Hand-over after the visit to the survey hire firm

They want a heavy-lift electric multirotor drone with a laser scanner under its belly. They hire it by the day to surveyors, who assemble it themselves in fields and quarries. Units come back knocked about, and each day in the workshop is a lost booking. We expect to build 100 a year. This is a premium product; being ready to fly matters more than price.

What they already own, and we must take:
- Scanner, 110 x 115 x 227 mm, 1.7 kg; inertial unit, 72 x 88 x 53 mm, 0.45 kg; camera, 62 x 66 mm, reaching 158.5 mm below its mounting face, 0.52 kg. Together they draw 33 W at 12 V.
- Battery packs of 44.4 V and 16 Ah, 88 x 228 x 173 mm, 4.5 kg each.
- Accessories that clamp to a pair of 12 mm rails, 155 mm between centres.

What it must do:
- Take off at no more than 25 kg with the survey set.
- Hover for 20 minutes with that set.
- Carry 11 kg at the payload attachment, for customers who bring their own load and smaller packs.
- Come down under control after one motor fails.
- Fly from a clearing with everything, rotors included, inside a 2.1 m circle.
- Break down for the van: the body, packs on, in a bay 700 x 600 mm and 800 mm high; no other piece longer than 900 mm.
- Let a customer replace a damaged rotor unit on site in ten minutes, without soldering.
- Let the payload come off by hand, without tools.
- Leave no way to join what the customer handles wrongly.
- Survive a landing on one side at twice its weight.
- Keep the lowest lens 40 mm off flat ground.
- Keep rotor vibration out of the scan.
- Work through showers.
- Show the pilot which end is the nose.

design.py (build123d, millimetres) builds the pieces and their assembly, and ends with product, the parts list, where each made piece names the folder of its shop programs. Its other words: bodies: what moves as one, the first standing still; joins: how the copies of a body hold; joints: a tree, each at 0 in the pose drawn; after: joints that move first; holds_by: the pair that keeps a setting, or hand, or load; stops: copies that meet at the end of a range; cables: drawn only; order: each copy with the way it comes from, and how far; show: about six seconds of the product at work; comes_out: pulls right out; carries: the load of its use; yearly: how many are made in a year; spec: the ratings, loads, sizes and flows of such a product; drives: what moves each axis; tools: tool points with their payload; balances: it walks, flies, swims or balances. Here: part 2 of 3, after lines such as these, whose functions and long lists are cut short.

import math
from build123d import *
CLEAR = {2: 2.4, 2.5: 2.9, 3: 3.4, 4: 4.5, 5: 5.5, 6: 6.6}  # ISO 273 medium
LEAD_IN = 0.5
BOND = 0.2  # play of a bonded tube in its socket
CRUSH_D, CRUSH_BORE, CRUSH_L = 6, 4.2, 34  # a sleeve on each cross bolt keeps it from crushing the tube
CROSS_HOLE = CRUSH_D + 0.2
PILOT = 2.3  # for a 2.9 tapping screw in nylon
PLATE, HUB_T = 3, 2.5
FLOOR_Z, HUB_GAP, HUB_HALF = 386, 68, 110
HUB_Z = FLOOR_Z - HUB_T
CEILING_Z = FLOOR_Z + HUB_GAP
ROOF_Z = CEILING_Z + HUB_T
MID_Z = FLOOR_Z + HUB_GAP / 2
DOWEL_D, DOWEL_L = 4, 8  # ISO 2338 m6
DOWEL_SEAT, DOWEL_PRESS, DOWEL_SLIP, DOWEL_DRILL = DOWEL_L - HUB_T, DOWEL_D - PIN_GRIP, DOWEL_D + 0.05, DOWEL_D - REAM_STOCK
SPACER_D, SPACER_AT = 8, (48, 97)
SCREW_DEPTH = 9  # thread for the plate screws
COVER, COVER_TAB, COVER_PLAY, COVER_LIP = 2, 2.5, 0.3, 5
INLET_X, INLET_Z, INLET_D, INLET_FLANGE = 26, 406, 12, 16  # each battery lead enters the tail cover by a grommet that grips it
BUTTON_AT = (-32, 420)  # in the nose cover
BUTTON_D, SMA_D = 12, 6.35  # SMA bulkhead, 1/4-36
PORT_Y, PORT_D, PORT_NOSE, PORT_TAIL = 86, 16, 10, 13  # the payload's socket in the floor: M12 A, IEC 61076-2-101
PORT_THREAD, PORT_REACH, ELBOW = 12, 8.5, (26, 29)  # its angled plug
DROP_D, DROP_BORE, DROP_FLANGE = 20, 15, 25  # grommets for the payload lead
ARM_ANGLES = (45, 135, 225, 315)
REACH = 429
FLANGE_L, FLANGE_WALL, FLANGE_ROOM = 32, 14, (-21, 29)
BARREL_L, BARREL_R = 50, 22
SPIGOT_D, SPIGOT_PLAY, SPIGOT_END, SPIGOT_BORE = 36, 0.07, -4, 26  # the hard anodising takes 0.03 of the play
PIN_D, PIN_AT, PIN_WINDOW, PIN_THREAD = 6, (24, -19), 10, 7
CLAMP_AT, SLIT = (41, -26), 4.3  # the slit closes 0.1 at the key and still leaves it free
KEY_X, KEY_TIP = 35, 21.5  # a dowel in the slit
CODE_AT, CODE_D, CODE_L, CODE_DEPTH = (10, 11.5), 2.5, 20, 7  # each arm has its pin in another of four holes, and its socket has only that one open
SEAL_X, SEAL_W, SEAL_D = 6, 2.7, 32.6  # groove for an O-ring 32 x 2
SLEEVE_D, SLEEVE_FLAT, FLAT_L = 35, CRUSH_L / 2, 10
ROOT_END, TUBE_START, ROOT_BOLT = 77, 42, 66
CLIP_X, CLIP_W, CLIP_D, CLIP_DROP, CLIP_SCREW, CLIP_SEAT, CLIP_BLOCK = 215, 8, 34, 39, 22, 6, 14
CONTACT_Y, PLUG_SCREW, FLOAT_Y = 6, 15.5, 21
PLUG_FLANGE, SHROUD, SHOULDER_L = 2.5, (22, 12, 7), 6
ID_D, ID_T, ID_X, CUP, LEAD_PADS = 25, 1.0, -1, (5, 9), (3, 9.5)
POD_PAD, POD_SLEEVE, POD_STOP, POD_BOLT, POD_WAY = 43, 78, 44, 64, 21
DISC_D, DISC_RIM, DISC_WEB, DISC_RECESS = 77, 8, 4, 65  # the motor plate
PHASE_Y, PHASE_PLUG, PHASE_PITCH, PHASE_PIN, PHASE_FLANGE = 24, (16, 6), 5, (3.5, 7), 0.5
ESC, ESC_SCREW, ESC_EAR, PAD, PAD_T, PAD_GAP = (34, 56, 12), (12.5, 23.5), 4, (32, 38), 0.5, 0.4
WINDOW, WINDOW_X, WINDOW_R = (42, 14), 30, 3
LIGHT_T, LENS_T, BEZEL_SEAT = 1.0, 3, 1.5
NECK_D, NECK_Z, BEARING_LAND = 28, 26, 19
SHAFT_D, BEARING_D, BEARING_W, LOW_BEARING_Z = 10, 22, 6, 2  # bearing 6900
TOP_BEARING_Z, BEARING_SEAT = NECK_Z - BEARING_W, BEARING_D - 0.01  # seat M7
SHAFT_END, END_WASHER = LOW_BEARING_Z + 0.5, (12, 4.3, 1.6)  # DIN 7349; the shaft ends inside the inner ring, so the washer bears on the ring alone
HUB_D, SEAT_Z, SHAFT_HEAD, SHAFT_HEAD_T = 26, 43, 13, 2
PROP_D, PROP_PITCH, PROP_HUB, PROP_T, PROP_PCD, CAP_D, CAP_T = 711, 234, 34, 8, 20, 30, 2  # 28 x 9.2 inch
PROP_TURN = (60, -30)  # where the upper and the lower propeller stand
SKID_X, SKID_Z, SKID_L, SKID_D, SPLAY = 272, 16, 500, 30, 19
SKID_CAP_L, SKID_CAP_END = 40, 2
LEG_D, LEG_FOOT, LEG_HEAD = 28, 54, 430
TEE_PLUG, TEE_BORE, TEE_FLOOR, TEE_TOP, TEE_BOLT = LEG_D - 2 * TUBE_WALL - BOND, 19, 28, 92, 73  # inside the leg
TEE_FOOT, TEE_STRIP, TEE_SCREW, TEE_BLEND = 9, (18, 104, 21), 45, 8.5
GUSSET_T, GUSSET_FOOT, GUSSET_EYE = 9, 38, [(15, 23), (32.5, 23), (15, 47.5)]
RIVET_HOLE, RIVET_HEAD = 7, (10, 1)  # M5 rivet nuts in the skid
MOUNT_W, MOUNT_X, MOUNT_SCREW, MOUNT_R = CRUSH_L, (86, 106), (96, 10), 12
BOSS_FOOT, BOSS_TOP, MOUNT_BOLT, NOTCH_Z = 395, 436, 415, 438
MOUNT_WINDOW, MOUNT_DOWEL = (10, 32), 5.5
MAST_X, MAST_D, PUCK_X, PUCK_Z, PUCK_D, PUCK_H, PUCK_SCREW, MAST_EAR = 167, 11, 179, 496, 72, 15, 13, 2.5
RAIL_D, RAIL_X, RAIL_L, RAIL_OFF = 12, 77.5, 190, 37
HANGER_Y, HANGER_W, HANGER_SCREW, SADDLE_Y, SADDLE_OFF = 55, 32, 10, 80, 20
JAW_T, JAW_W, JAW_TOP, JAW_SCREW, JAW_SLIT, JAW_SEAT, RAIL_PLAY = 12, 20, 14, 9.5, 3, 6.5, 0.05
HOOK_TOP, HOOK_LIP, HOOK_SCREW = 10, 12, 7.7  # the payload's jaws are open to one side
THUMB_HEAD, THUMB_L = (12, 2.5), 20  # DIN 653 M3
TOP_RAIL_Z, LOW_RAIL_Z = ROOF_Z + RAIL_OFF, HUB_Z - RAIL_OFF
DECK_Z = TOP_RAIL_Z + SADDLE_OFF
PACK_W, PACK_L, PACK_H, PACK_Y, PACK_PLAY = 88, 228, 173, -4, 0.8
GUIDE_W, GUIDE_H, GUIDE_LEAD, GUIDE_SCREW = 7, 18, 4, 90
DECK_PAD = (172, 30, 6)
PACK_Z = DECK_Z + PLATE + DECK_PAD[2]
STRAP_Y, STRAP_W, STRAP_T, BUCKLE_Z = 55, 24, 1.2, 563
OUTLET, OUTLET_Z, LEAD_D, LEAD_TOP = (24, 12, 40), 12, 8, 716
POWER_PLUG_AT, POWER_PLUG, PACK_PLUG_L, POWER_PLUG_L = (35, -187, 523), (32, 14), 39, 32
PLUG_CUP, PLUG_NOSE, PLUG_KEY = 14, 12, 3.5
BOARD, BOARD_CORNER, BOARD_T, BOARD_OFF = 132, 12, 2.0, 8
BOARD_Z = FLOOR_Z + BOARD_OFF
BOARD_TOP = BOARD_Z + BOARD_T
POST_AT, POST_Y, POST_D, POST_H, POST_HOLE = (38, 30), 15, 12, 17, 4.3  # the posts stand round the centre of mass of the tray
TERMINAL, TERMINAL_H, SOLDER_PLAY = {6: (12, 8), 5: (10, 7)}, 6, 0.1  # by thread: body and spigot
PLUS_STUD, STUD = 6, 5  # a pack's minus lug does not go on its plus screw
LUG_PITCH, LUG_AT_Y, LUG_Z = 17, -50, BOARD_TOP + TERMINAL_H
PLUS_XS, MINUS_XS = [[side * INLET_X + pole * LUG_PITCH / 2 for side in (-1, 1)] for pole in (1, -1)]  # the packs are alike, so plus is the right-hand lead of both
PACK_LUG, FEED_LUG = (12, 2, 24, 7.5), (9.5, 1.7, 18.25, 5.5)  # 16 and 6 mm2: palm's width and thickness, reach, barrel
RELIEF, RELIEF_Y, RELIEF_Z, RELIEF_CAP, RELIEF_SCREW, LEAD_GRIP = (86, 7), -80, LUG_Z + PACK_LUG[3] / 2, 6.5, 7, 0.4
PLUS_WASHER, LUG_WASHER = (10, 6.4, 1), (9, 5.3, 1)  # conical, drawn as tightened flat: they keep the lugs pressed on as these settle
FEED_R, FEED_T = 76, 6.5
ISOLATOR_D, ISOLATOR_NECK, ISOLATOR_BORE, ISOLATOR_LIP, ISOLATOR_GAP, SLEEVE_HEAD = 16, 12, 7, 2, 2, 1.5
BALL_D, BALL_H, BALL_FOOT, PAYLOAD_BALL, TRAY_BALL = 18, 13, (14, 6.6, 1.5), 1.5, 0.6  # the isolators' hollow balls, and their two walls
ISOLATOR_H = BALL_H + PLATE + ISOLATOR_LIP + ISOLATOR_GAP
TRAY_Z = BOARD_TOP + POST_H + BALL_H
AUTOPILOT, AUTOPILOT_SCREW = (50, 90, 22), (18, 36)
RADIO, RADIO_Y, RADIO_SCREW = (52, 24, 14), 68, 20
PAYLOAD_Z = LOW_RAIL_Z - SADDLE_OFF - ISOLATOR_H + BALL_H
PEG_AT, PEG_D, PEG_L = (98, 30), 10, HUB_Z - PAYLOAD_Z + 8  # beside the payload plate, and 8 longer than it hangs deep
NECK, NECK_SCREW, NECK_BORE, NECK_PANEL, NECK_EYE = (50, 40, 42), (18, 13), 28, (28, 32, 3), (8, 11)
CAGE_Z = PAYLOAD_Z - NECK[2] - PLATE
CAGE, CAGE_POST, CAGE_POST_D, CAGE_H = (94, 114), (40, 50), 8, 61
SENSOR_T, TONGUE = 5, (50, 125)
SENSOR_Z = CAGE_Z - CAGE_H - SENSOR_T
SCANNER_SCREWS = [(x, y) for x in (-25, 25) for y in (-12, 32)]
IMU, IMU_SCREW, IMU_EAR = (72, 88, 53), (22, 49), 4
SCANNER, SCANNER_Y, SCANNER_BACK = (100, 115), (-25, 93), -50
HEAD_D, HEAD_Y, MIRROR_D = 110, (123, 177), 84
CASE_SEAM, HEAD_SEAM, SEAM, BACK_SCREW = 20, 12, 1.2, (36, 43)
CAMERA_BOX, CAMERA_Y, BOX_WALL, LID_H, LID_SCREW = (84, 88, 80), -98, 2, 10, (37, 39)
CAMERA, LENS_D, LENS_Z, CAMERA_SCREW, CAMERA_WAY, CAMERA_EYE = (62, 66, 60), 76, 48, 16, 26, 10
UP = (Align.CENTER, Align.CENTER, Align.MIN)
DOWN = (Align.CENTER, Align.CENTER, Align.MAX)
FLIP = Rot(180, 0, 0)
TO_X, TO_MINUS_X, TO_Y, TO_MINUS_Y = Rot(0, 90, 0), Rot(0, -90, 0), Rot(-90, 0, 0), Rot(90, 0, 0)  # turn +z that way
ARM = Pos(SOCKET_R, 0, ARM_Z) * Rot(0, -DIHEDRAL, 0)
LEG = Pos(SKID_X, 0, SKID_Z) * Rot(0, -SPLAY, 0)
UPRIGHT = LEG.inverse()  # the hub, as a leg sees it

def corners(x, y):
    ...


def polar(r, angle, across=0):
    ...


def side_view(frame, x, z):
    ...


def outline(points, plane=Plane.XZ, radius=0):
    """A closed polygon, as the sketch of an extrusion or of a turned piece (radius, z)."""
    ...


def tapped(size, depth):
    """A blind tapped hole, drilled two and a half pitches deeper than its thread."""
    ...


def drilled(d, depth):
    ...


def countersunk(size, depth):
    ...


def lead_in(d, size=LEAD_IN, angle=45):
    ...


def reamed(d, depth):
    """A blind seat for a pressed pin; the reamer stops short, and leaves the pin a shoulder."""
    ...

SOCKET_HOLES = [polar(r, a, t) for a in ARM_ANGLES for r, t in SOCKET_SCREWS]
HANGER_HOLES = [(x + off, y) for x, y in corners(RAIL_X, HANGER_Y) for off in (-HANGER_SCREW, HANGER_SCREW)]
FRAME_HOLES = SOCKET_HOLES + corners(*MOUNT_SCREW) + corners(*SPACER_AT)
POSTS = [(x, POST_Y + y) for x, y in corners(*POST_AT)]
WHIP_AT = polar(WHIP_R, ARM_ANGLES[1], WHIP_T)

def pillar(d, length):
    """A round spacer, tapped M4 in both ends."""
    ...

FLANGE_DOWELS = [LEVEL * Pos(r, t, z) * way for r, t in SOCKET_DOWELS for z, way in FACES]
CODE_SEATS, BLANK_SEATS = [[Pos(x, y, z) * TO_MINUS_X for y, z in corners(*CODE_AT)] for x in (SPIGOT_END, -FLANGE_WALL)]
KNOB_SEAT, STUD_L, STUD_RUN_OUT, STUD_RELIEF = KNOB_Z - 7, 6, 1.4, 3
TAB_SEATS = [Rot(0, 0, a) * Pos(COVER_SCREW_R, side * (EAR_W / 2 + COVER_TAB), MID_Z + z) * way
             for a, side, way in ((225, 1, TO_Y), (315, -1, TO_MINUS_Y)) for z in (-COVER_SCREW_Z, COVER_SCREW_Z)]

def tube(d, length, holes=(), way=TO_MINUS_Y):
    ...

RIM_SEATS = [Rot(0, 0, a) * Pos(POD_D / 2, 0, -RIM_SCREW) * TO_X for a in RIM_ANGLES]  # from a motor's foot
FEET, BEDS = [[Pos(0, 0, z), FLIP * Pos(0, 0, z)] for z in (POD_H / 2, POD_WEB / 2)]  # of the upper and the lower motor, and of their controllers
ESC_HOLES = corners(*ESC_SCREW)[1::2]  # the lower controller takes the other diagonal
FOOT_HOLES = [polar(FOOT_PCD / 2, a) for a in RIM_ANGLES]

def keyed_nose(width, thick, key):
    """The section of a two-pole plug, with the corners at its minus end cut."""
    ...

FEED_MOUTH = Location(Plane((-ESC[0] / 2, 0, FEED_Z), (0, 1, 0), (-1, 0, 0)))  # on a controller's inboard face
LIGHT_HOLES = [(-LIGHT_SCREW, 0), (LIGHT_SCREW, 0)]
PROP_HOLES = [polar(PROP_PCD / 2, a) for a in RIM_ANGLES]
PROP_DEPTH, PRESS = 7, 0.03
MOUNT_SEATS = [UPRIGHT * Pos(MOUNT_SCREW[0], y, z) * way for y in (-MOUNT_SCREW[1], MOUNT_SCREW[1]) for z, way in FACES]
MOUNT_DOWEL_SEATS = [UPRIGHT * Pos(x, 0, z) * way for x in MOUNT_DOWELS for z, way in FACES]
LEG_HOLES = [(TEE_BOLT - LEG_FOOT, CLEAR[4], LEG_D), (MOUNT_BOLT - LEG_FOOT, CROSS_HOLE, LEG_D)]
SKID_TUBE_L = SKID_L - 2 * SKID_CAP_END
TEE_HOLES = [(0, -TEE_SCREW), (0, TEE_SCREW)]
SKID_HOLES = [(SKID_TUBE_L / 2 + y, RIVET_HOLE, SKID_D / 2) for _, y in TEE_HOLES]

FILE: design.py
def make_leg_mount():
    half = MOUNT_W / 2
    inner, outer = MOUNT_X
    foot = [side_view(UPRIGHT, x, z) for x, z in ((outer, NOTCH_Z - 2), (outer, CEILING_Z), (inner, CEILING_Z), (inner, FLOOR_Z), (HUB_HALF + 6, FLOOR_Z))]
    with BuildPart() as mount:
        extrude(outline([(-half, BOSS_FOOT), (half, BOSS_FOOT), (half, BOSS_TOP), (-10, BOSS_TOP), *foot]), amount=half, both=True)
        across = mount.edges().filter_by(Axis.Y)
        fillet([across.sort_by_distance((x, 0, z))[0] for x, z in ((-10, BOSS_TOP), foot[0], foot[-1])], 6.5)
        fillet(mount.edges().filter_by(Axis.Z).group_by(Axis.X)[-1], MOUNT_R)
        with BuildSketch(Plane(UPRIGHT * Pos(MOUNT_SCREW[0], 0, MID_Z) * TO_MINUS_Y)):
            SlotOverall(MOUNT_WINDOW[1], MOUNT_WINDOW[0], rotation=90)
        extrude(amount=half, both=True, mode=Mode.SUBTRACT)
        with Locations(Pos(0, 0, BOSS_FOOT) * FLIP):
            drilled(LEG_D + BOND, LEG_HEAD - BOSS_FOOT)
            lead_in(LEG_D + BOND)
        with Locations(Pos(0, half, MOUNT_BOLT) * TO_Y):
            drilled(CROSS_HOLE, MOUNT_W)
        with Locations(*MOUNT_SEATS):
            tapped(4, SCREW_DEPTH)
        with Locations(*MOUNT_DOWEL_SEATS):
            reamed(DOWEL_D, DOWEL_SEAT)
    return mount.part


def make_leg():
    return tube(LEG_D, LEG_HEAD - LEG_FOOT, LEG_HOLES)


def make_skid():
    return tube(SKID_D, SKID_TUBE_L, SKID_HOLES)


def tee_plan(width, length, rounded=0):
    """The stem, blended into a bar along the skid."""
    with BuildSketch() as plan:
        Circle(LEG_D / 2)
        SlotOverall(length, width, rotation=90) if rounded else Rectangle(width, length)
        fillet(plan.vertices().filter_by(lambda v: abs(abs(v.X) - width / 2) < 0.01 and abs(v.Y) < LEG_D / 2), TEE_BLEND)
    return plan.sketch


GUSSET_L = 2 * GUSSET_FOOT + 6  # before the slopes are cut


def make_tee():
    """A saddle on the skid, a stem with two open gussets, and a hollow plug in the leg."""
    width, length, top = TEE_STRIP
    with BuildPart() as tee:
        extrude(Pos(0, 0, TEE_FOOT) * tee_plan(width, length, True), amount=top - TEE_FOOT)
        extrude(Pos(0, 0, top) * tee_plan(GUSSET_T, GUSSET_L), amount=LEG_FOOT - top)
        with BuildSketch(Plane.YZ) as waste:
            Polygon((GUSSET_FOOT, top), (length, top), (length, LEG_FOOT), (LEG_D / 2 + 0.5, LEG_FOOT), align=None)
            fillet(waste.vertices().sort_by_distance((GUSSET_FOOT, top))[0], 3.5)
            add(outline(GUSSET_EYE, Plane.XY, 2.2))
            mirror(about=Plane.YZ)
        extrude(amount=LEG_D, both=True, mode=Mode.SUBTRACT)
        with Locations((0, 0, LEG_FOOT)):
            Cylinder(TEE_PLUG / 2, TEE_TOP - LEG_FOOT, align=UP)
        chamfer(tee.edges().sort_by(Axis.Z)[-1], LEAD_IN)
        with Locations((0, 0, TEE_TOP)):
            drilled(TEE_BORE, TEE_TOP - TEE_FLOOR)
        with Locations(Pos(0, LEG_D / 2, TEE_BOLT) * TO_Y):
            drilled(CLEAR[4], LEG_D)
        Cylinder(SKID_D / 2, 2 * length, rotation=(90, 0, 0), mode=Mode.SUBTRACT)
        with Locations(*TEE_HOLES):
            Hole(CLEAR[5] / 2)
            Cylinder(RIVET_HEAD[0] / 2 + 0.25, SKID_D / 2 + RIVET_HEAD[1], align=UP, mode=Mode.SUBTRACT)
    return tee.part


def make_skid_nut():
    """A rivet nut, drawn before it is set; its head seats at z = 0."""
    with BuildPart() as nut:
        Cylinder(RIVET_HEAD[0] / 2, RIVET_HEAD[1], align=UP)
        Cylinder(RIVET_HOLE / 2, 12, align=DOWN)
        chamfer(nut.edges().sort_by(Axis.Z)[0], 0.4)
        Hole(2.5)
        with Locations((0, 0, RIVET_HEAD[1])):
            drilled(5.6, 7.5)
    return nut.part


def make_skid_cap():
    with BuildPart() as cap:
        Cylinder(SKID_Z, SKID_CAP_L, align=DOWN)
        fillet(cap.edges().sort_by(Axis.Z)[-1], 2)
        with Locations(Pos(0, 0, -SKID_CAP_L) * FLIP):
            drilled(SKID_D - 0.8, SKID_CAP_L - SKID_CAP_END)
    return cap.part


PUCK_HOLES = [(PUCK_X, -PUCK_SCREW), (PUCK_X, PUCK_SCREW)]


def make_antenna_stalk():
    """A strap round a leg's mount, a post, and a brace that stands on the mount's top."""
    half = MOUNT_W / 2
    heel, strap = side_view(LEG, -2, BOSS_TOP + 1.5), side_view(LEG, half + MAST_EAR, MOUNT_BOLT)
    with BuildPart() as stalk:
        with BuildSketch(Plane(LEG).offset(MOUNT_BOLT - 7)) as band:
            with Locations((-6, 0)):
                Rectangle(half + 6 + MAST_EAR, MOUNT_W + 2 * MAST_EAR, align=(Align.MIN, Align.CENTER))
            fillet(band.vertices().group_by(Axis.X)[-1], MOUNT_R + MAST_EAR)
        extrude(amount=14)
        with Locations((strap[0] - 4, 0, strap[1] - 1)):
            Box(MAST_X - strap[0] + 4, MAST_D + 1, MAST_D + 1, align=(Align.MIN, Align.CENTER, Align.CENTER))
        with Locations((MAST_X, 0, PUCK_Z)):
            Cylinder(MAST_D / 2, PUCK_Z - strap[1] + 8, align=DOWN)
        with Locations((PUCK_X, 0, PUCK_Z)):
            Cylinder(19, 3, align=DOWN)
        with Locations(LEG * Pos(-2, 0, BOSS_TOP)):
            Box(14, 12, 3, align=UP)
        extrude(outline([(heel[0] - 4, heel[1] - 1), (heel[0] + 3, heel[1] + 1), (MAST_X, PUCK_Z - 17), (MAST_X, PUCK_Z - 7)]), amount=3, both=True)
        with BuildSketch(Plane(LEG).offset(BOSS_FOOT)):
            with Locations((-10, 0)):
                RectangleRounded(MOUNT_W + 20.4, MOUNT_W, MOUNT_R)
        extrude(amount=BOSS_TOP - BOSS_FOOT, mode=Mode.SUBTRACT)
        with Locations(LEG * Pos(0, half + MAST_EAR, MOUNT_BOLT) * TO_Y):
            drilled(CLEAR[4], MOUNT_W + 2 * MAST_EAR)
        with Locations(*[(x, y, PUCK_Z) for x, y in PUCK_HOLES]):
            drilled(CLEAR[3], 3)
    return stalk.part


def make_satellite_antenna():
    with BuildPart() as puck:
        Cylinder(PUCK_D / 2, PUCK_H, align=UP)
        fillet(puck.edges().sort_by(Axis.Z)[-1], 4)
        fillet(puck.edges().sort_by(Axis.Z)[0], 1.5)
        with Locations(*[Pos(0, y, 0) * FLIP for _, y in PUCK_HOLES]):
            drilled(3, 7)
    return puck.part


# ---------------------------------------------------------------- rails

def make_rail():
    return tube(RAIL_D, RAIL_L)


HANGER_EYE = (9, -19)  # lightening hole: diameter, place


def jaw(shape):
    """A slit block round the rail, which runs along z; the foot is at -y."""
    with BuildPart() as part:
        with BuildSketch() as sketch:
            add(outline(shape, Plane.XY))
            fillet(sketch.vertices().group_by(Axis.Y)[-1], 1.5)
            if inside := sketch.vertices().filter_by(lambda v: abs(v.X) < JAW_W / 2 + 0.01 and -SADDLE_OFF + 1 < v.Y < 0):
                fillet(inside, 10)
            Rectangle(JAW_SLIT, JAW_TOP, align=(Align.CENTER, Align.MIN), mode=Mode.SUBTRACT)
        extrude(amount=JAW_T / 2, both=True)
        with Locations(Pos(0, 0, JAW_T / 2), FLIP * Pos(0, 0, JAW_T / 2)):
            drilled(RAIL_D + RAIL_PLAY, JAW_T)
            lead_in(RAIL_D + RAIL_PLAY, 0.3)
        with Locations(Pos(JAW_W / 2, JAW_SCREW, 0) * TO_X):
            drilled(6, JAW_W / 2 - JAW_SEAT)
            drilled(CLEAR[3], JAW_W / 2)
            drilled(3, JAW_W)
    return part.part


def make_rail_hanger():
    right = [(HANGER_W / 2, -RAIL_OFF), (HANGER_W / 2, 10 - RAIL_OFF), (JAW_W / 2, -8), (JAW_W / 2, JAW_TOP)]
    with BuildPart() as hanger:
        add(jaw(right + [(-x, y) for x, y in right[::-1]]))
        with Locations((0, HANGER_EYE[1])):
            Hole(HANGER_EYE[0] / 2)
        with Locations(*[Pos(x, -RAIL_OFF, 0) * TO_MINUS_Y for x in (-HANGER_SCREW, HANGER_SCREW)]):
            tapped(4, SCREW_DEPTH)
    return hanger.part


def make_rail_saddle():
    with BuildPart() as saddle:
        add(jaw([(JAW_W / 2, -SADDLE_OFF), (JAW_W / 2, JAW_TOP), (-JAW_W / 2, JAW_TOP), (-JAW_W / 2, -SADDLE_OFF)]))
        with Locations(Pos(0, -SADDLE_OFF, 0) * TO_MINUS_Y):
            tapped(4, SCREW_DEPTH)
    return saddle.part


HOOK_DEPTH, HOOK_FOOT = THUMB_L + 1.5, 10  # of the threads


def make_payload_hook():
    """It hangs on the rail, which runs along z, and comes off it toward -x; a thumb screw bars its mouth and pinches it."""
    with BuildPart() as hook:
        with BuildSketch() as sketch:
            with Locations((-JAW_W / 2, HOOK_TOP)):
                Rectangle(JAW_W / 2 + HOOK_LIP, HOOK_TOP + SADDLE_OFF, align=(Align.MIN, Align.MAX))
            fillet(sketch.vertices(), 1.5)
            with Locations((HOOK_LIP / 2, 0)):
                SlotCenterToCenter(HOOK_LIP, RAIL_D + RAIL_PLAY, mode=Mode.SUBTRACT)
            fillet(sketch.vertices().filter_by(lambda v: v.X > HOOK_LIP - 0.01 and abs(v.Y) < RAIL_D / 2 + 0.1), 1)
        extrude(amount=JAW_T / 2, both=True)
        with Locations(Pos(HOOK_SCREW, HOOK_TOP, 0) * TO_Y):
            drilled(CLEAR[3], HOOK_TOP)
            tapped(3, HOOK_DEPTH)
        with Locations(Pos(0, -SADDLE_OFF, 0) * TO_MINUS_Y):
            tapped(4, HOOK_FOOT)
    return hook.part


# ---------------------------------------------------------------- batteries

GUIDE_X = PACK_W + PACK_PLAY + GUIDE_W / 2
GUIDE_HOLES = [(side * GUIDE_X, y) for side in (1, -1) for y in (PACK_Y - GUIDE_SCREW, PACK_Y, PACK_Y + GUIDE_SCREW)]
DECK = (2 * (PACK_W + GUIDE_W + 1), PACK_L + 2 * GUIDE_W + 2)


def make_battery_deck():
    with BuildPart() as deck:
        with BuildSketch():
            with Locations((0, PACK_Y)):
                RectangleRounded(*DECK, 9)
            with Locations(*corners(PACK_W + 1.75, STRAP_Y)):
                SlotOverall(STRAP_W + 5, 3.5, rotation=90, mode=Mode.SUBTRACT)
            with Locations((-36, 0), (36, 0)):
                RectangleRounded(54, 76, 8, mode=Mode.SUBTRACT)
            with Locations(*corners(RAIL_X, SADDLE_Y)):
                Circle(CLEAR[4] / 2, mode=Mode.SUBTRACT)
            with Locations(*GUIDE_HOLES):
                Circle(CLEAR[3] / 2, mode=Mode.SUBTRACT)
        extrude(amount=PLATE)
    return deck.part


def make_battery_guide():
    """A fence along one pack, hooked round both its ends, with a slope that leads the pack in; the origin is under the middle of the packs."""
    room = (2 * GUIDE_X - GUIDE_W, PACK_L + 2 * PACK_PLAY)
    with BuildPart() as guide:
        with BuildSketch():
            RectangleRounded(2 * GUIDE_X + GUIDE_W, PACK_L + 2 * PACK_PLAY + 2 * GUIDE_W, 8)
            Rectangle(*room, mode=Mode.SUBTRACT)
            with Locations((PACK_W - 16, 0)):
                Rectangle(PACK_W, 2 * PACK_L, align=(Align.MIN, Align.CENTER), mode=Mode.INTERSECT)
            with Locations((PACK_W, -STRAP_Y), (PACK_W, STRAP_Y)):
                Rectangle(6, STRAP_W + 2 - 2 * PACK_Y, mode=Mode.SUBTRACT)
        extrude(amount=GUIDE_H)
        for grow in (0, GUIDE_LEAD):
            with BuildSketch(Plane.XY.offset(GUIDE_H - GUIDE_LEAD + grow)):
                Rectangle(room[0] + 2 * grow, room[1] + 2 * grow)
        loft(mode=Mode.SUBTRACT)
        with Locations(*[Pos(x, y - PACK_Y, 0) * FLIP for x, y in GUIDE_HOLES[:3]]):
            drilled(PILOT, 10)
    return guide.part


def make_deck_pad():
    with BuildPart() as pad:
        with BuildSketch():
            RectangleRounded(*DECK_PAD[:2], 3)
            with Locations((-RAIL_X, 0), (RAIL_X, 0)):
                Circle(4.5, mode=Mode.SUBTRACT)
        extrude(amount=DECK_PAD[2])
    return pad.part


def make_battery():
    """A hard case with sunk flanks, a lid seam, a cap at the front end and the outlet of the leads at the tail."""
    half, tail = PACK_W / 2, -PACK_L / 2
    with BuildPart() as pack:
        Box(PACK_W, PACK_L, PACK_H, align=UP)
        fillet(pack.edges().filter_by(Axis.Z) + pack.edges().group_by(Axis.Z)[-1], 3)
        for side in (-1, 1):
            with BuildSketch(Plane.YZ.offset(side * half)):
                with Locations((14, 72)):
                    RectangleRounded(160, 130, 4)
                with Locations((14, PACK_H - 15)):
                    Rectangle(PACK_L - 30, 2)
                with Locations((-tail - 14, PACK_H / 2)):
                    Rectangle(2, PACK_H)
                with Locations((tail + 27, PACK_H - 8)):
                    Rectangle(6, 16)
                with Locations((tail + 24, PACK_H - 46)):
                    RectangleRounded(26, 36, 2)
            extrude(amount=1.5, both=True, mode=Mode.SUBTRACT)
        with Locations((0, tail, OUTLET_Z)):
            Box(*OUTLET, align=(Align.CENTER, Align.MAX, Align.MIN))
    return pack.part


def make_strap():
    height = PACK_Z + PACK_H - DECK_Z
    with BuildPart() as strap:
        for grow, mode in ((STRAP_T, Mode.ADD), (0, Mode.SUBTRACT)):
            with BuildSketch(Plane.XZ) as loop:
                with Locations((0, height / 2)):
                    Rectangle(2 * (PACK_W + grow), height + 2 * grow)
                fillet(loop.vertices().group_by(Axis.Y)[-1], 3 + grow)
            extrude(amount=STRAP_W / 2, both=True, mode=mode)
    return strap.part


def make_buckle():
    with BuildPart() as buckle:
        with BuildSketch():
            RectangleRounded(22, STRAP_W + 5, 3)
        extrude(amount=5)
        with Locations((-1, 0, 5)):
            Box(15, STRAP_W - 2, 1.5, align=UP)
    return buckle.part


def power_plug(length, male):
    """One half of a keyed two-pole plug; they meet at z = 0."""
    width, thick = POWER_PLUG
    with BuildPart() as plug:
        with BuildSketch():
            RectangleRounded(width, thick, 3)
        extrude(amount=length)
        nose = keyed_nose(width - 3 + 2 * PRESS * male, thick - 3 + 2 * PRESS * male, PLUG_KEY)
        extrude(nose, amount=-PLUG_NOSE) if male else extrude(nose, amount=PLUG_NOSE, mode=Mode.SUBTRACT)
        with Locations((-CONTACT_Y, 0, length), (CONTACT_Y, 0, length)):  # the leads reach in to their solder cups
            drilled(LEAD_D, length - PLUG_CUP)
    return plug.part


def make_dust_cap():
    with BuildPart() as cap:
        with BuildSketch():
            RectangleRounded(18, 12, 3)
        extrude(amount=-26)
        with Locations((0, 0, -26)):
            Box(14, 8, 20, align=UP, mode=Mode.SUBTRACT)
    return cap.part


def grommet(hole, bore, outside, panel):
    with BuildPart() as part:
        with Locations((0, 0, 1), (0, 0, -panel - 1)):
            Cylinder(outside / 2, 2)
        fillet(part.edges().filter_by(GeomType.CIRCLE), 0.8)
        Cylinder(hole / 2, panel, align=DOWN)
        Hole(bore / 2)
    return part.part


# ---------------------------------------------------------------- avionics

FEEDS = [polar(FEED_R, a, t) for a in ARM_ANGLES for t in (-FEED_T, FEED_T)]  # minus, plus, minus, ...
PLUS_POSTS, MINUS_POSTS = [[(x, LUG_AT_Y) for x in xs] for xs in (PLUS_XS, MINUS_XS)]


def make_power_board():
    with BuildPart() as board:
        with BuildSketch() as sketch:
            Rectangle(BOARD, BOARD)
            chamfer(sketch.vertices(), BOARD_CORNER)
            with Locations(*POSTS):
                Circle(POST_HOLE / 2, mode=Mode.SUBTRACT)
            for size, places in ((PLUS_STUD, PLUS_POSTS), (STUD, MINUS_POSTS + FEEDS)):
                with Locations(*places):
                    Circle((TERMINAL[size][1] + SOLDER_PLAY) / 2, mode=Mode.SUBTRACT)
        extrude(amount=BOARD_T)
    return board.part


def terminal_post(size):
    """It is reflowed into the board with the other parts, and takes a lug's screw from above; its shoulder seats at z = 0."""
    body, spigot = TERMINAL[size]
    with BuildPart() as post:
        Cylinder(body / 2, TERMINAL_H, align=UP)
        Cylinder(spigot / 2, BOARD_T, align=DOWN)
        ends = post.edges().filter_by(GeomType.CIRCLE).sort_by(Axis.Z)
        chamfer([ends[0], ends[-1]], 0.3)
        Hole(size / 2)
    return post.part


def make_plus_post():
    return terminal_post(PLUS_STUD)


def make_terminal_post():
    return terminal_post(STUD)


def ring_terminal(size, width, thick, reach, barrel):
    with BuildPart() as lug:
        with BuildSketch():
            Circle(width / 2)
            Rectangle(reach / 2 + 1, barrel, align=(Align.MIN, Align.CENTER))
            Circle((size + 0.4) / 2, mode=Mode.SUBTRACT)
        extrude(amount=thick)
        with Locations(Pos(reach, 0, barrel / 2) * TO_X):
            Cylinder(barrel / 2 - 0.05, reach / 2, align=DOWN)
            drilled(barrel - thick, reach / 2 - 2)
    return lug.part


RELIEF_FEET, RELIEF_BOLTS = [[(-x, RELIEF_Y), (x, RELIEF_Y)] for x in (RELIEF_SCREW, INLET_X)]


def relief(height):
    """Half of the clamp that takes a pull on the battery leads off their terminals; the leads lie at z = 0."""
    with BuildPart() as bar:
        with BuildSketch():
            with Locations((0, RELIEF_Y)):
                RectangleRounded(*RELIEF, 1.5)
        extrude(amount=height)
        with Locations(*[(x, RELIEF_Y) for x in PLUS_XS + MINUS_XS]):
            Cylinder((LEAD_D - LEAD_GRIP) / 2, RELIEF[1], rotation=(90, 0, 0), mode=Mode.SUBTRACT)
    return bar.part


def make_lead_saddle():
    with BuildPart() as saddle:
        add(relief(FLOOR_Z - RELIEF_Z))
        with Locations(*RELIEF_FEET, *RELIEF_BOLTS):
            Hole(PILOT / 2)
    return saddle.part


def make_lead_clamp():
    with BuildPart() as clamp:
        add(relief(RELIEF_CAP))
        with Locations(*RELIEF_BOLTS):
            Hole(CLEAR[3] / 2)
    return clamp.part


def make_tray_post():
    with BuildPart() as post:
        Cylinder(POST_D / 2, POST_H, align=UP)
        chamfer(post.edges().filter_by(GeomType.CIRCLE), 0.3)
        Hole(2)
    return post.part


def isolator(wall):
    """A hollow ball under the plate, drawn as loaded. Its foot is stretched over the sleeve; its neck is buttoned into the plate, and floats round the sleeve."""
    (foot, eye, sole), neck = BALL_FOOT, ISOLATOR_NECK / 2
    top, lip = BALL_H + PLATE + ISOLATOR_LIP, ISOLATOR_D / 2
    with BuildPart() as part:
        with BuildSketch(Plane.XZ):
            with BuildLine():
                for less in (0, wall):
                    ThreePointArc((foot / 2 - less, sole), (BALL_D / 2 - less, BALL_H / 2), (foot / 2 - less, BALL_H - sole))
                Polyline((foot / 2, sole), (foot / 2, 0), (eye / 2, 0), (eye / 2, sole), (foot / 2 - wall, sole))
                Polyline((foot / 2, BALL_H - sole), (lip, BALL_H - sole), (lip, BALL_H), (neck, BALL_H), (neck, BALL_H + PLATE), (lip, BALL_H + PLATE), (lip - 1, top),
                         (neck - 1, top), (neck - 1, BALL_H - sole), (foot / 2 - wall, BALL_H - sole))
            make_face()
        revolve(axis=Axis.Z)
    return part.part


def make_isolator_sleeve():
    """It takes the screw's pull, and its head catches the plate if the rubber fails."""
    with BuildPart() as sleeve:
        Cylinder(ISOLATOR_BORE / 2, ISOLATOR_H, align=UP)
        chamfer(sleeve.edges().sort_by(Axis.Z)[0], 0.3)
        with Locations((0, 0, ISOLATOR_H)):
            Cylinder(ISOLATOR_D / 2, SLEEVE_HEAD, align=UP)
        Hole(CLEAR[4] / 2)
    return sleeve.part


UNIT_HOLES = corners(*AUTOPILOT_SCREW) + [(-RADIO_SCREW, RADIO_Y), (RADIO_SCREW, RADIO_Y)]


def make_avionics_tray():
    with BuildPart() as tray:
        with BuildSketch() as sketch:
            with Locations((0, POST_Y)):
                Rectangle(2 * POST_AT[0] + 20, 2 * POST_AT[1] + 20)
            with Locations((0, -AUTOPILOT[1] / 2)):
                Rectangle(RADIO[0] + 4, AUTOPILOT[1] / 2 + RADIO_Y + RADIO[1] / 2, align=(Align.CENTER, Align.MIN))
            fillet(sketch.vertices(), 3.2)
            with Locations(*POSTS):
                Circle(ISOLATOR_NECK / 2, mode=Mode.SUBTRACT)
            with Locations(*UNIT_HOLES):
                Circle(CLEAR[3] / 2, mode=Mode.SUBTRACT)
        extrude(amount=PLATE)
    return tray.part


def module(size, holes):
    with BuildPart() as case:
        with BuildSketch():
            RectangleRounded(*size[:2], 3)
        extrude(amount=size[2])
        chamfer(case.edges().group_by(Axis.Z)[-1], 1)
        with Locations(*[Pos(x, y, 0) * FLIP for x, y in holes]):
            drilled(3, 7)
    return case.part


def make_arming_button():
    with BuildPart() as button:
        Cylinder(7, 1.5, align=UP)
        chamfer(button.edges().sort_by(Axis.Z)[-1], 0.8)
        Cylinder(4.5, 1.8, align=UP)
        Cylinder(BUTTON_D / 2, 12, align=DOWN)
        Cylinder(BUTTON_D / 2 - 1, 18, align=DOWN)
        with Locations((-2.5, 0, -18), (2.5, 0, -18)):
            Box(0.5, 2.2, 5, align=DOWN)
    return button.part


def make_whip_antenna():
    """The bulkhead seats at z = 0."""
    with BuildPart() as whip:
        Cylinder(SMA_D / 2, 9, align=DOWN)
        Cylinder(5, 22, align=UP)
        Cylinder(4, 60, align=UP)
        Cone(3, 1.5, 240, align=UP)
    return whip.part


def make_payload_socket():
    """Its flange seats at z = 0, behind the panel."""
    with BuildPart() as socket:
        Cylinder(PORT_D / 2, PORT_NOSE, align=UP)
        chamfer(socket.edges().sort_by(Axis.Z)[-1], 0.4)
        for d, length in ((20, 3), (PORT_D, 9), (7, PORT_TAIL)):
            Cylinder(d / 2, length, align=DOWN)
        with Locations((0, 0, PORT_NOSE)):
            drilled(PORT_THREAD, PORT_REACH + 0.5)
    return socket.part


def make_payload_plug():
    """Its threaded ring starts at z = 0, and the lead leaves along +y."""
    bend, arm = ELBOW
    with BuildPart() as plug:
        Cylinder(PORT_THREAD / 2, PORT_REACH, align=UP)
        chamfer(plug.edges().sort_by(Axis.Z)[0], 0.4)
        with Locations((0, 0, PORT_REACH)):
            Cylinder(10, 5.5, align=UP)
            Cylinder(9.5, bend + 9.5 - PORT_REACH, align=UP)
        fillet(plug.edges().sort_by(Axis.Z)[-1], 4)
        with Locations(Pos(0, 0, bend) * TO_Y):
            Cylinder(8.7, arm, align=UP)
    return plug.part


# ---------------------------------------------------------------- payload

def make_payload_peg():
    """It hangs under the hub from z = 0, and bars a payload that is turned round."""
    with BuildPart() as peg:
        Cylinder(PEG_D / 2, PEG_L, align=DOWN)
        chamfer(peg.edges().filter_by(GeomType.CIRCLE), LEAD_IN)
        tapped(4, SCREW_DEPTH)
    return peg.part


def make_payload_plate():
    with BuildPart() as plate:
        with BuildSketch():
            RectangleRounded(2 * RAIL_X + 24, 2 * SADDLE_Y + 24, 12)
            with Locations((0, 62), (0, -62)):
                RectangleRounded(64, 34, 8, mode=Mode.SUBTRACT)
            with Locations((62, 0), (-62, 0)):
                RectangleRounded(32, 64, 8, mode=Mode.SUBTRACT)
            with Locations(*corners(RAIL_X, SADDLE_Y)):
                Circle(ISOLATOR_NECK / 2, mode=Mode.SUBTRACT)
            with Locations(*corners(*NECK_SCREW)):
                Circle(CLEAR[4] / 2, mode=Mode.SUBTRACT)
            Circle(DROP_D / 2, mode=Mode.SUBTRACT)
        extrude(amount=PLATE)
    return plate.part


def make_payload_neck():
    with BuildPart() as neck:
        with BuildSketch():
            RectangleRounded(*NECK[:2], 3)
            Circle(NECK_BORE / 2, mode=Mode.SUBTRACT)  # way for the lead
        extrude(amount=NECK[2])
        for side in (-1, 1):
            with BuildSketch(Plane.YZ.offset(side * NECK[0] / 2)):
                with Locations((0, NECK[2] / 2)):
                    RectangleRounded(*NECK_PANEL[:2], 4.5)
            extrude(amount=NECK_PANEL[2], both=True, mode=Mode.SUBTRACT)
        with Locations(Pos(NECK[0] / 2, 0, NECK_EYE[1]) * TO_X):
            drilled(NECK_EYE[0], NECK[0])
        with Locations(*[Pos(x, y, z) * way for x, y in corners(*NECK_SCREW) for z, way in ((NECK[2], Rot()), (0, FLIP))]):
            tapped(4, SCREW_DEPTH)
    return neck.part


def make_cage_plate():
    with BuildPart() as plate:
        with BuildSketch():
            RectangleRounded(*CAGE, 7)
            with Locations(*corners(*NECK_SCREW), *corners(*CAGE_POST)):
                Circle(CLEAR[4] / 2, mode=Mode.SUBTRACT)
            Circle(DROP_D / 2, mode=Mode.SUBTRACT)
        extrude(amount=PLATE)
    return plate.part


def make_cage_post():
    return pillar(CAGE_POST_D, CAGE_H)


CAMERA_HOLES = [(-CAMERA_SCREW, CAMERA_Y), (CAMERA_SCREW, CAMERA_Y)]
CAMERA_LEAD_Y = CAMERA_Y + CAMERA_WAY


def make_sensor_plate():
    with BuildPart() as plate:
        with BuildSketch() as sketch:
            Rectangle(*CAGE)
            Rectangle(*TONGUE, align=(Align.CENTER, Align.MAX))  # carries the camera
            fillet(sketch.vertices(), 7)
            with Locations((0, 10)):
                RectangleRounded(32, 50, 6, mode=Mode.SUBTRACT)
        extrude(amount=SENSOR_T)
        with Locations(*[(x, y, SENSOR_T) for x, y in SCANNER_SCREWS + CAMERA_HOLES]):
            countersunk(4, SENSOR_T)
        with Locations(*[Pos(x, y, 0) * FLIP for x, y in corners(*CAGE_POST)]):
            countersunk(4, SENSOR_T)
        with Locations(*corners(*IMU_SCREW)):
            Hole(1.5)
        with Locations((0, CAMERA_LEAD_Y)):
            Hole(CAMERA_EYE / 2)
    return plate.part


def make_inertial_unit():
    with BuildPart() as unit:
        with BuildSketch():
            RectangleRounded(*IMU[:2], 3)
        extrude(amount=IMU[2])
        with BuildSketch():
            RectangleRounded(2 * IMU_SCREW[0] + 10, 2 * IMU_SCREW[1] + 10, 4)
            with Locations(*corners(*IMU_SCREW)):
                Circle(CLEAR[3] / 2, mode=Mode.SUBTRACT)
        extrude(amount=IMU_EAR)
        with BuildSketch(Plane.XZ.offset(IMU[1] / 2)):  # card slot and sockets
            with Locations((4, 12)):
                SlotOverall(36, 5)
            with Locations((-20, 26), (20, 38), (0, 38)):
                Circle(4)
        extrude(amount=-3, mode=Mode.SUBTRACT)
    return unit.part


SCANNER_AXIS = Plane((0, 0, -SCANNER[1] / 2), (1, 0, 0), (0, -1, 0))  # its top is at z = 0

def make_scanner():
    """A ribbed case, two struts past the window, and the finned drum of the mirror's motor."""
    width, height = SCANNER
    with BuildPart() as scanner:
        with BuildSketch(SCANNER_AXIS.offset(-SCANNER_Y[0])):
            RectangleRounded(width, height, 12)
        extrude(amount=SCANNER_Y[0] - SCANNER_Y[1])
        with BuildSketch(SCANNER_AXIS.offset(-SCANNER_Y[0] - 6)):
            with GridLocations(width, 6.5, 2, 15):
                Rectangle(6, 3)
        extrude(amount=SCANNER_Y[0] - SCANNER_Y[1], mode=Mode.SUBTRACT)
        with BuildSketch(SCANNER_AXIS.offset(-SCANNER_Y[1])):
            with GridLocations(MIRROR_D + 6, 0, 2, 1):
                Rectangle(4, 18)
        extrude(amount=SCANNER_Y[1] - HEAD_Y[0])
        with BuildSketch(SCANNER_AXIS.offset(-HEAD_Y[0])):
            Circle(HEAD_D / 2)
            with PolarLocations(HEAD_D / 2, 48):
                Rectangle(8, 3, mode=Mode.SUBTRACT)
        extrude(amount=HEAD_Y[0] - HEAD_Y[1])
        with BuildSketch(SCANNER_AXIS.offset(-SCANNER_Y[0] - CASE_SEAM)):  # the joints of the case and of the drum
            RectangleRounded(width + 2, height + 2, 12)
            RectangleRounded(width - 2 * SEAM, height - 2 * SEAM, 12 - SEAM, mode=Mode.SUBTRACT)
        with BuildSketch(SCANNER_AXIS.offset(-HEAD_Y[0] - HEAD_SEAM)):
            Circle(HEAD_D / 2 + 1)
            Circle(HEAD_D / 2 - SEAM, mode=Mode.SUBTRACT)
        extrude(amount=-SEAM, mode=Mode.SUBTRACT)
        with Locations(*SCANNER_SCREWS):
            drilled(4, 9)
    return scanner.part


def make_scanner_window():
    with BuildPart() as window:
        with BuildSketch(SCANNER_AXIS.offset(-SCANNER_Y[1])):
            Circle(MIRROR_D / 2)
        extrude(amount=SCANNER_Y[1] - HEAD_Y[0])
    return window.part


def make_scanner_back():
    with BuildPart() as back:
        with BuildSketch(SCANNER_AXIS.offset(-SCANNER_Y[0])):
            RectangleRounded(SCANNER[0] - 2, SCANNER[1] - 2, 12)
        extrude(amount=SCANNER_Y[0] - SCANNER_BACK)
        fillet(back.edges().group_by(Axis.Y)[0], 5)
        with BuildSketch(SCANNER_AXIS.offset(-SCANNER_BACK)):  # the heads of its four sunk screws
            with Locations(*corners(*BACK_SCREW)):
                Circle(4.5)
                Circle(3.5, mode=Mode.SUBTRACT)
                RegularPolygon(1.5, 6, major_radius=False)
        extrude(amount=-2.5, mode=Mode.SUBTRACT)
    return back.part


def make_camera_box():
    """Open below; its top is at z = 0."""
    width, length, height = CAMERA_BOX
    with BuildPart() as box:
        with BuildSketch():
            RectangleRounded(width, length, 2)
        extrude(amount=-height)
        with BuildSketch(Plane.XY.offset(-BOX_WALL)):
            Rectangle(width - 2 * BOX_WALL, length - 2 * BOX_WALL)
            with Locations(*corners(*LID_SCREW)):
                RectangleRounded(8, 8, 2, mode=Mode.SUBTRACT)
        extrude(amount=-height, mode=Mode.SUBTRACT)
        with Locations(*[Pos(x, y, -height) * FLIP for x, y in corners(*LID_SCREW)]):
            drilled(PILOT, 10)
        with Locations((-CAMERA_SCREW, 0), (CAMERA_SCREW, 0)):
            drilled(CLEAR[4], BOX_WALL)
        with Locations((0, CAMERA_WAY)):  # a collar lines the lead's hole in the sensor plate
            Cylinder(CAMERA_EYE / 2 - BOND, SENSOR_T + 1, align=UP)
            Hole(CAMERA_EYE / 2 - 1.5)
    return box.part


def make_camera_lid():
    width, length, _ = CAMERA_BOX
    with BuildPart() as lid:
        with BuildSketch():
            RectangleRounded(width, length, 2)
        extrude(amount=-LID_H)
        chamfer(lid.edges().group_by(Axis.Z)[-1], 0.8)
        with Locations(Pos(0, 0, -LID_H) * FLIP):
            drilled(LENS_D + 0.6, LID_H)
        with Locations(*corners(*LID_SCREW)):
            drilled(3.2, LID_H)
    return lid.part


def make_camera():
    """It looks straight down; its top is at z = 0."""
    drop = SENSOR_Z - BOX_WALL - LENS_Z
    with BuildPart() as camera:
        with BuildSketch():
            RectangleRounded(*CAMERA[:2], 4)
        extrude(amount=-CAMERA[2])
        with Locations((0, 0, -CAMERA[2])):
            Cylinder(LENS_D / 2, drop - CAMERA[2], align=DOWN)
        chamfer(camera.edges().sort_by(Axis.Z)[0], 1.5)
        with Locations(Pos(0, 0, -drop) * FLIP):
            drilled(LENS_D - 8, 6)
        with Locations((-CAMERA_SCREW, 0), (CAMERA_SCREW, 0)):
            drilled(4, 9)
    return camera.part


# ---------------------------------------------------------------- standard parts

def cap_screw(d, length):
    head = {2: 3.8, 2.5: 4.5, 3: 5.5, 4: 7}[d]  # ISO 4762
    with BuildPart() as screw:
        Cylinder(head / 2, d, align=UP)
        Cylinder(d / 2, length, align=DOWN)
        with BuildSketch(Plane.XY.offset(d)):
            RegularPolygon(0.39 * d, 6, major_radius=False)
        extrude(amount=-0.55 * d, mode=Mode.SUBTRACT)
    return screw.part


def button_screw(d, length):
    head, high = {3: 5.7, 4: 7.6, 5: 9.5, 6: 10.5}[d], 0.55 * d  # ISO 7380
    with BuildPart() as screw:
        revolve(outline([(0, -length), (d / 2, -length), (d / 2, 0), (head / 2, 0), (head / 2, 0.15 * high), (0.4 * head, 0.6 * high), (0.22 * head, high), (0, high)]), Axis.Z)
        with BuildSketch(Plane.XY.offset(high)):
            RegularPolygon(0.31 * d, 6, major_radius=False)
        extrude(amount=-0.6 * high, mode=Mode.SUBTRACT)
    return screw.part


def tapping_screw(length):
    with BuildPart() as screw:  # pan head, 2.9
        revolve(outline([(0, -length), (0.3, -length), (1.45, 2.3 - length), (1.45, 0), (2.75, 0), (2.75, 1.4), (1.8, 2.4), (0, 2.4)]), Axis.Z)
        with BuildSketch(Plane.XY.offset(2.4)):
            Rectangle(2.8, 0.6)
            Rectangle(0.6, 2.8)
        extrude(amount=-1.3, mode=Mode.SUBTRACT)
    return screw.part


def flat_screw(d, length):
    with BuildPart() as screw:  # ISO 10642
        revolve(outline([(0, -length), (d / 2, -length), (d / 2, -0.62 * d), (1.12 * d, 0), (0, 0)]), Axis.Z)
        with BuildSketch():
            RegularPolygon(0.31 * d, 6, major_radius=False)
        extrude(amount=-0.44 * d, mode=Mode.SUBTRACT)
    return screw.part


def nut(d, flats, height):
    with BuildPart() as part:
        with BuildSketch():
            RegularPolygon(flats / 2, 6, major_radius=False)
            Circle(d / 2, mode=Mode.SUBTRACT)
        extrude(amount=height)
    return part.part


def make_shoulder_screw():
    with BuildPart() as screw:
        revolve(outline([(0, -7), (1.5, -7), (1.5, -1.5), (1.1, -1.5), (1.1, 0), (2, 0), (2, SHOULDER_L), (3.5, SHOULDER_L), (3.5, SHOULDER_L + 3), (0, SHOULDER_L + 3)]), Axis.Z)
        with BuildSketch(Plane.XY.offset(SHOULDER_L + 3)):
            RegularPolygon(1, 6, major_radius=False)
        extrude(amount=-1.5, mode=Mode.SUBTRACT)
    return screw.part


def dowel(d, length):
    with BuildPart() as pin:  # ISO 2338
        Cylinder(d / 2, length, align=UP)
        chamfer(pin.edges().filter_by(GeomType.CIRCLE), 0.1 * d)
    return pin.part


def make_thumb_screw():
    head, high = THUMB_HEAD
    with BuildPart() as screw:
        with BuildSketch():
            Circle(head / 2)
            with PolarLocations(head / 2, 24):
                Rectangle(0.6, 0.6, mode=Mode.SUBTRACT)
        extrude(amount=high)
        Cylinder(1.5, THUMB_L, align=DOWN)
    return screw.part


def make_o_ring():
    with BuildPart() as seal:
        Torus(17, 1)
    return seal.part


# ---------------------------------------------------------------- where the copies stand

def on(frames, *places):
    return [frame * place for frame in frames for place in places]


def at(points, z, way=Rot()):
    return [Pos(x, y, z) * way for x, y in points]


def across_arm(x, facing):
    return Location(Plane((x, 0, 0), (0, facing, 0), (facing, 0, 0)))


def jaws(y, z, way):
    return [Pos(x, along, z) * Rot(0, 0, 90 - math.copysign(90, x)) * way for x, along in corners(RAIL_X, y)]


HUBS = [Rot(0, 0, a) for a in ARM_ANGLES]
ARMS = on(HUBS, ARM)
PODS = on(ARMS, Pos(REACH, 0, 0))
MOTORS, CONTROLLERS = on(PODS, *FEET), on(PODS, *BEDS)  # upper, lower, upper, ...
ROTORS = [motor * Rot(0, 0, PROP_TURN[m % 2]) for m, motor in enumerate(MOTORS)]
HANDS = [1 if (m + m // 2) % 2 == 0 else -1 for m in range(8)]  # partners and neighbours turn against each other
PROPS = [rotor * Pos(0, 0, SEAT_Z + PROP_T / 2) * (FLIP if m % 2 else Rot()) for m, rotor in enumerate(ROTORS)]
BEARINGS = on(MOTORS, Pos(0, 0, LOW_BEARING_Z), Pos(0, 0, TOP_BEARING_Z))
PLUGS, RECEPTACLES, LIGHTS = on(ARMS, across_arm(SPIGOT_END, -1)), on(ARMS, across_arm(-FLANGE_WALL, 1)), on(PODS, across_arm(WINDOW_X, 1))
CROSS_BOLTS = on(ARMS, Pos(ROOT_BOLT, 0, 0), Pos(REACH - POD_BOLT, 0, 0))
SIDES = [Pos(), Rot(0, 0, 180)]
LEGS = on(SIDES, LEG)
WALLS = [Rot(0, 0, a) for a in (0, 90, 180, 270)]  # tail, right, nose, left
HANGERS = jaws(HANGER_Y, LOW_RAIL_Z, TO_Y) + jaws(HANGER_Y, TOP_RAIL_Z, TO_MINUS_Y)
SADDLES, HOOKS = jaws(SADDLE_Y, TOP_RAIL_Z, TO_Y), at(corners(RAIL_X, SADDLE_Y), LOW_RAIL_Z, TO_MINUS_Y)  # all four hooks open toward +x
SLEEVES = at(POSTS, TRAY_Z - BALL_H) + at(corners(RAIL_X, SADDLE_Y), LOW_RAIL_Z - SADDLE_OFF, FLIP)
PLUS_LUGS, MINUS_LUGS = [at(posts, LUG_Z, Rot(0, 0, -90)) for posts in (PLUS_POSTS, MINUS_POSTS)]
FEED_LUGS = on(HUBS, *at([(FEED_R, -FEED_T), (FEED_R, FEED_T)], LUG_Z))
PLUS_PALMS, PALMS = on(PLUS_LUGS, Pos(0, 0, PACK_LUG[1])), on(MINUS_LUGS, Pos(0, 0, PACK_LUG[1])) + on(FEED_LUGS, Pos(0, 0, FEED_LUG[1]))
BUTTON, WHIP, PORT = WALLS[2] * Pos(BUTTON_AT[0], -HUB_HALF, BUTTON_AT[1]) * TO_MINUS_Y, Pos(*WHIP_AT, ROOF_Z), Pos(0, PORT_Y, FLOOR_Z) * FLIP
PORT_PLUG = PORT * Pos(0, 0, PORT_NOSE - PORT_REACH)
DOWEL_SET = Pos(0, 0, -DOWEL_SEAT)
POWER_PLUGS = [Pos(side * POWER_PLUG_AT[0], *POWER_PLUG_AT[1:]) for side in (-1, 1)]
CAMERA_TOP = Pos(0, CAMERA_Y, SENSOR_Z)
SCANNER_TOP = [Pos(0, 0, SENSOR_Z)]
DUST_CAP = POWER_PLUGS[0] * Pos(-34, -2, 8) * Rot(0, -20, 0)

PLACES = {
    "Bottom plate": [Pos(0, 0, HUB_Z)],
    "Top plate": [Pos(0, 0, CEILING_Z)],
    "Hub spacer": at(corners(*SPACER_AT), FLOOR_Z),
    "Floor screw": at(FRAME_HOLES, HUB_Z, FLIP),
    "Roof screw": at(SOCKET_HOLES + corners(*MOUNT_SCREW), ROOF_Z),
    "Canopy": [Pos(0, 0, ROOF_Z)],
    "Canopy screw": at(corners(*SPACER_AT), ROOF_Z + COVER),
    "Arm socket": ARMS,
    "Socket dowel": on(on(ARMS, *FLANGE_DOWELS), DOWEL_SET),
    "Blanking screw": [arm * seat for k, arm in enumerate(ARMS) for code, seat in enumerate(BLANK_SEATS) if code != k],
    "Arm receptacle": RECEPTACLES,
    "Shoulder screw": on(RECEPTACLES, *at([(-FLOAT_Y, 0), (FLOAT_Y, 0)], 0, FLIP)),
    "Clamp screw": on(ARMS, Pos(*CLAMP_AT, BARREL_R)),
    "Lock pin": on(ARMS, Pos(*PIN_AT, BARREL_R)),
    "Ball knob": on(ARMS, Pos(*PIN_AT, BARREL_R + KNOB_SEAT)),
    "Tail cover": WALLS[:1],
    "Nose cover": WALLS[2:3],
    "Side cover": WALLS[1::2],
    "Cover screw": on(WALLS, *TAB_SEATS),
    "Inlet grommet": [Pos(x, -HUB_HALF, INLET_Z) * TO_MINUS_Y for x in PLUS_XS + MINUS_XS],
    "Floor grommet": [Pos(0, 0, z + PLATE) for z in (PAYLOAD_Z, CAGE_Z)],
    "Arm tube": on(ARMS, Pos(TUBE_START, 0, 0) * TO_X),
    "Arm root": ARMS,
    "Key": on(ARMS, Pos(KEY_X, -KEY_TIP, 0) * TO_Y),
    "Coding pin": [arm * seat * Pos(0, 0, -CODE_DEPTH) for arm, seat in zip(ARMS, CODE_SEATS)],
    "O-ring": on(ARMS, Pos(SEAL_X + SEAL_W / 2, 0, 0) * TO_X),
    "Arm crush sleeve": on(CROSS_BOLTS, Pos(0, 0, -SLEEVE_FLAT)),
    "Arm bolt": on(CROSS_BOLTS, Pos(0, 0, SLEEVE_FLAT)),
    "Arm nut": on(CROSS_BOLTS, Pos(0, 0, -SLEEVE_FLAT) * FLIP),
    "Arm clip": on(ARMS, Pos(CLIP_X, 0, 0)),
    "Clip screw": on(ARMS, Pos(CLIP_X, -CLIP_SEAT, -CLIP_SCREW) * TO_MINUS_Y),
    "Arm plug": PLUGS,
    "Plug screw": on(PLUGS, *at([(-PLUG_SCREW, 0), (PLUG_SCREW, 0)], PLUG_FLANGE)),
    "Identity board": on(ARMS, across_arm(ID_X, 1)),
    "Pod housing": PODS,
    "Lead seal": on(PODS, Pos(1 - POD_STOP, 0, 0)),
    "Red light board": LIGHTS[:2],
    "Green light board": LIGHTS[2:],
    "Red lens": on(LIGHTS[:2], Pos(0, 0, LIGHT_T)),
    "Green lens": on(LIGHTS[2:], Pos(0, 0, LIGHT_T)),
    "Light bezel": on(LIGHTS, Pos(0, 0, LIGHT_T + LENS_T)),
    "Light screw": on(LIGHTS, *at(LIGHT_HOLES, LIGHT_T + LENS_T + BEZEL_SEAT)),
    "Motor plate": MOTORS,
    "Rim screw": on(MOTORS, *RIM_SEATS),
    "Motor screw": on(MOTORS, *at(FOOT_HOLES, -DISC_WEB, FLIP)),
    "Phase plug": on(MOTORS, Pos(0, PHASE_Y, -DISC_WEB)),
    "Thermal pad": CONTROLLERS,
    "Motor controller": CONTROLLERS,
    "Controller screw": on(CONTROLLERS, *at(ESC_HOLES, ESC_EAR)),
    "Feed plug": on(CONTROLLERS, FEED_MOUTH),
    "Motor base": MOTORS,
    "Stator": MOTORS,
    "Bearing outer ring": BEARINGS,
    "Bearing inner ring": BEARINGS,
    "Motor bell": ROTORS,
    "Magnet ring": ROTORS,
    "Motor shaft": ROTORS,
    "Bell spacer": on(ROTORS, Pos(0, 0, NECK_Z)),
    "Bearing sleeve": on(ROTORS, Pos(0, 0, LOW_BEARING_Z + BEARING_W)),
    "End washer": on(ROTORS, Pos(0, 0, LOW_BEARING_Z) * FLIP),
    "End screw": on(ROTORS, Pos(0, 0, LOW_BEARING_Z - END_WASHER[2]) * FLIP),
    "Propeller CCW": [place for place, hand in zip(PROPS, HANDS) if hand > 0],
    "Propeller CW": [place for place, hand in zip(PROPS, HANDS) if hand < 0],
    "Propeller cap": on(ROTORS, Pos(0, 0, SEAT_Z + PROP_T)),
    "Propeller screw": on(ROTORS, *at(PROP_HOLES, SEAT_Z + PROP_T + CAP_T)),
    "Leg mount": LEGS,
    "Mount dowel": on(on(LEGS, *MOUNT_DOWEL_SEATS), DOWEL_SET),
    "Leg": on(LEGS, Pos(0, 0, LEG_FOOT)),
    "Tee": LEGS,
    "Skid": on(LEGS, Pos(0, SKID_TUBE_L / 2, 0) * TO_MINUS_Y * Rot(0, 0, 180)),
    "Skid nut": on(LEGS, *at(TEE_HOLES, SKID_D / 2)),
    "Skid screw": on(LEGS, *at(TEE_HOLES, TEE_STRIP[2])),
    "Skid cap": on(LEGS, Pos(0, SKID_L / 2, 0) * TO_Y, Pos(0, -SKID_L / 2, 0) * TO_MINUS_Y),
    "Leg crush sleeve": on(LEGS, Pos(0, CRUSH_L / 2, MOUNT_BOLT) * TO_MINUS_Y),
    "Leg bolt": on(LEGS, Pos(0, -LEG_D / 2, TEE_BOLT) * TO_MINUS_Y),
    "Stalk bolt": on(LEGS, Pos(0, -MOUNT_W / 2 - MAST_EAR, MOUNT_BOLT) * TO_MINUS_Y),
    "Leg nut": on(LEGS, Pos(0, LEG_D / 2, TEE_BOLT) * TO_Y, Pos(0, MOUNT_W / 2 + MAST_EAR, MOUNT_BOLT) * TO_Y),
    "Antenna stalk": SIDES,
    "Satellite antenna": on(SIDES, Pos(PUCK_X, 0, PUCK_Z)),
    "Antenna screw": on(SIDES, *at(PUCK_HOLES, PUCK_Z - 3, FLIP)),
    "Rail hanger": HANGERS,
    "Hanger screw": at(HANGER_HOLES, FLOOR_Z) + at(HANGER_HOLES, CEILING_Z, FLIP),
    "Rail": [Pos(x, -RAIL_L / 2, z) * TO_Y for z in (LOW_RAIL_Z, TOP_RAIL_Z) for x in (RAIL_X, -RAIL_X)],
    "Rail saddle": SADDLES,
    "Jaw screw": on(HANGERS + SADDLES, Pos(JAW_SEAT, JAW_SCREW, 0) * TO_X),
    "Payload hook": HOOKS,
    "Thumb screw": on(HOOKS, Pos(HOOK_SCREW, HOOK_TOP, 0) * TO_Y),
    "Battery deck": [Pos(0, 0, DECK_Z)],
    "Deck screw": at(corners(RAIL_X, SADDLE_Y), DECK_Z + PLATE),
    "Deck pad": at([(0, -SADDLE_Y), (0, SADDLE_Y)], DECK_Z + PLATE),
    "Battery guide": [Pos(0, PACK_Y, DECK_Z + PLATE) * Rot(0, 0, a) for a in (0, 180)],
    "Guide screw": at(GUIDE_HOLES, DECK_Z, FLIP),
    "Battery": at([(-PACK_W / 2, PACK_Y), (PACK_W / 2, PACK_Y)], PACK_Z),
    "Strap": at([(0, -STRAP_Y), (0, STRAP_Y)], DECK_Z),
    "Buckle": at([(PACK_W + STRAP_T, -STRAP_Y), (PACK_W + STRAP_T, STRAP_Y)], BUCKLE_Z, TO_X),
    "Power plug": on(POWER_PLUGS, FLIP),
    "Pack plug": POWER_PLUGS,
    "Dust cap": [DUST_CAP],
    "Power board": [Pos(0, 0, BOARD_Z)],
    "Board spacer": at(POSTS, FLOOR_Z),
    "Board screw": at(POSTS, HUB_Z, FLIP),
    "Plus post": at(PLUS_POSTS, BOARD_TOP),
    "Terminal post": at(MINUS_POSTS + FEEDS, BOARD_TOP),
    "Ring terminal": PLUS_LUGS,
    "Minus terminal": MINUS_LUGS,
    "Feed terminal": FEED_LUGS,
    "Plus washer": PLUS_PALMS,
    "Terminal washer": PALMS,
    "Plus screw": on(PLUS_PALMS, Pos(0, 0, PLUS_WASHER[2])),
    "Terminal screw": on(PALMS, Pos(0, 0, LUG_WASHER[2])),
    "Lead saddle": [Pos(0, 0, RELIEF_Z)],
    "Saddle screw": at(RELIEF_FEET, HUB_Z, FLIP),
    "Lead clamp": [Pos(0, 0, RELIEF_Z)],
    "Lead clamp screw": at(RELIEF_BOLTS, RELIEF_Z + RELIEF_CAP),
    "Tray post": at(POSTS, BOARD_TOP),
    "Tray isolator": at(POSTS, TRAY_Z - BALL_H),
    "Isolator": at(corners(RAIL_X, SADDLE_Y), PAYLOAD_Z - BALL_H),
    "Isolator sleeve": SLEEVES,
    "Isolator screw": on(SLEEVES, Pos(0, 0, ISOLATOR_H + SLEEVE_HEAD)),
    "Avionics tray": [Pos(0, 0, TRAY_Z)],
    "Autopilot": [Pos(0, 0, TRAY_Z + PLATE)],
    "Radio": [Pos(0, RADIO_Y, TRAY_Z + PLATE)],
    "Unit screw": at(UNIT_HOLES, TRAY_Z, FLIP),
    "Arming button": [BUTTON],
    "Button nut": [BUTTON * Pos(0, 0, -COVER) * FLIP],
    "Whip antenna": [WHIP],
    "Antenna nut": [WHIP * Pos(0, 0, -HUB_T) * FLIP],
    "Payload socket": [PORT],
    "Socket nut": [PORT * Pos(0, 0, HUB_T)],
    "Payload plug": [PORT_PLUG],
    "Payload peg": [Pos(*PEG_AT, HUB_Z)],
    "Peg screw": at([PEG_AT], FLOOR_Z),
    "Payload plate": [Pos(0, 0, PAYLOAD_Z)],
    "Payload neck": [Pos(0, 0, CAGE_Z + PLATE)],
    "Neck screw": at(corners(*NECK_SCREW), PAYLOAD_Z + PLATE) + at(corners(*NECK_SCREW), CAGE_Z, FLIP),
    "Cage plate": [Pos(0, 0, CAGE_Z)],
    "Cage post": at(corners(*CAGE_POST), SENSOR_Z + SENSOR_T),
    "Cage screw": at(corners(*CAGE_POST), CAGE_Z + PLATE),
    "Sensor plate": SCANNER_TOP,
    "Sensor screw": at(corners(*CAGE_POST), SENSOR_Z, FLIP) + at(SCANNER_SCREWS + CAMERA_HOLES, SENSOR_Z + SENSOR_T),
    "Inertial unit": [Pos(0, 0, SENSOR_Z + SENSOR_T)],
    "Inertial unit screw": at(corners(*IMU_SCREW), SENSOR_Z + SENSOR_T + IMU_EAR),
    "Scanner": SCANNER_TOP,
    "Scanner window": SCANNER_TOP,
    "Scanner back": SCANNER_TOP,
    "Camera box": [CAMERA_TOP],
    "Camera": [CAMERA_TOP * Pos(0, 0, -BOX_WALL)],
    "Camera lid": [CAMERA_TOP * Pos(0, 0, -CAMERA_BOX[2])],
    "Lid screw": on([CAMERA_TOP], *at(corners(*LID_SCREW), -CAMERA_BOX[2] - LID_H, FLIP)),
}


def copies(piece, shape):
    return [place * shape for place in PLACES[piece]]
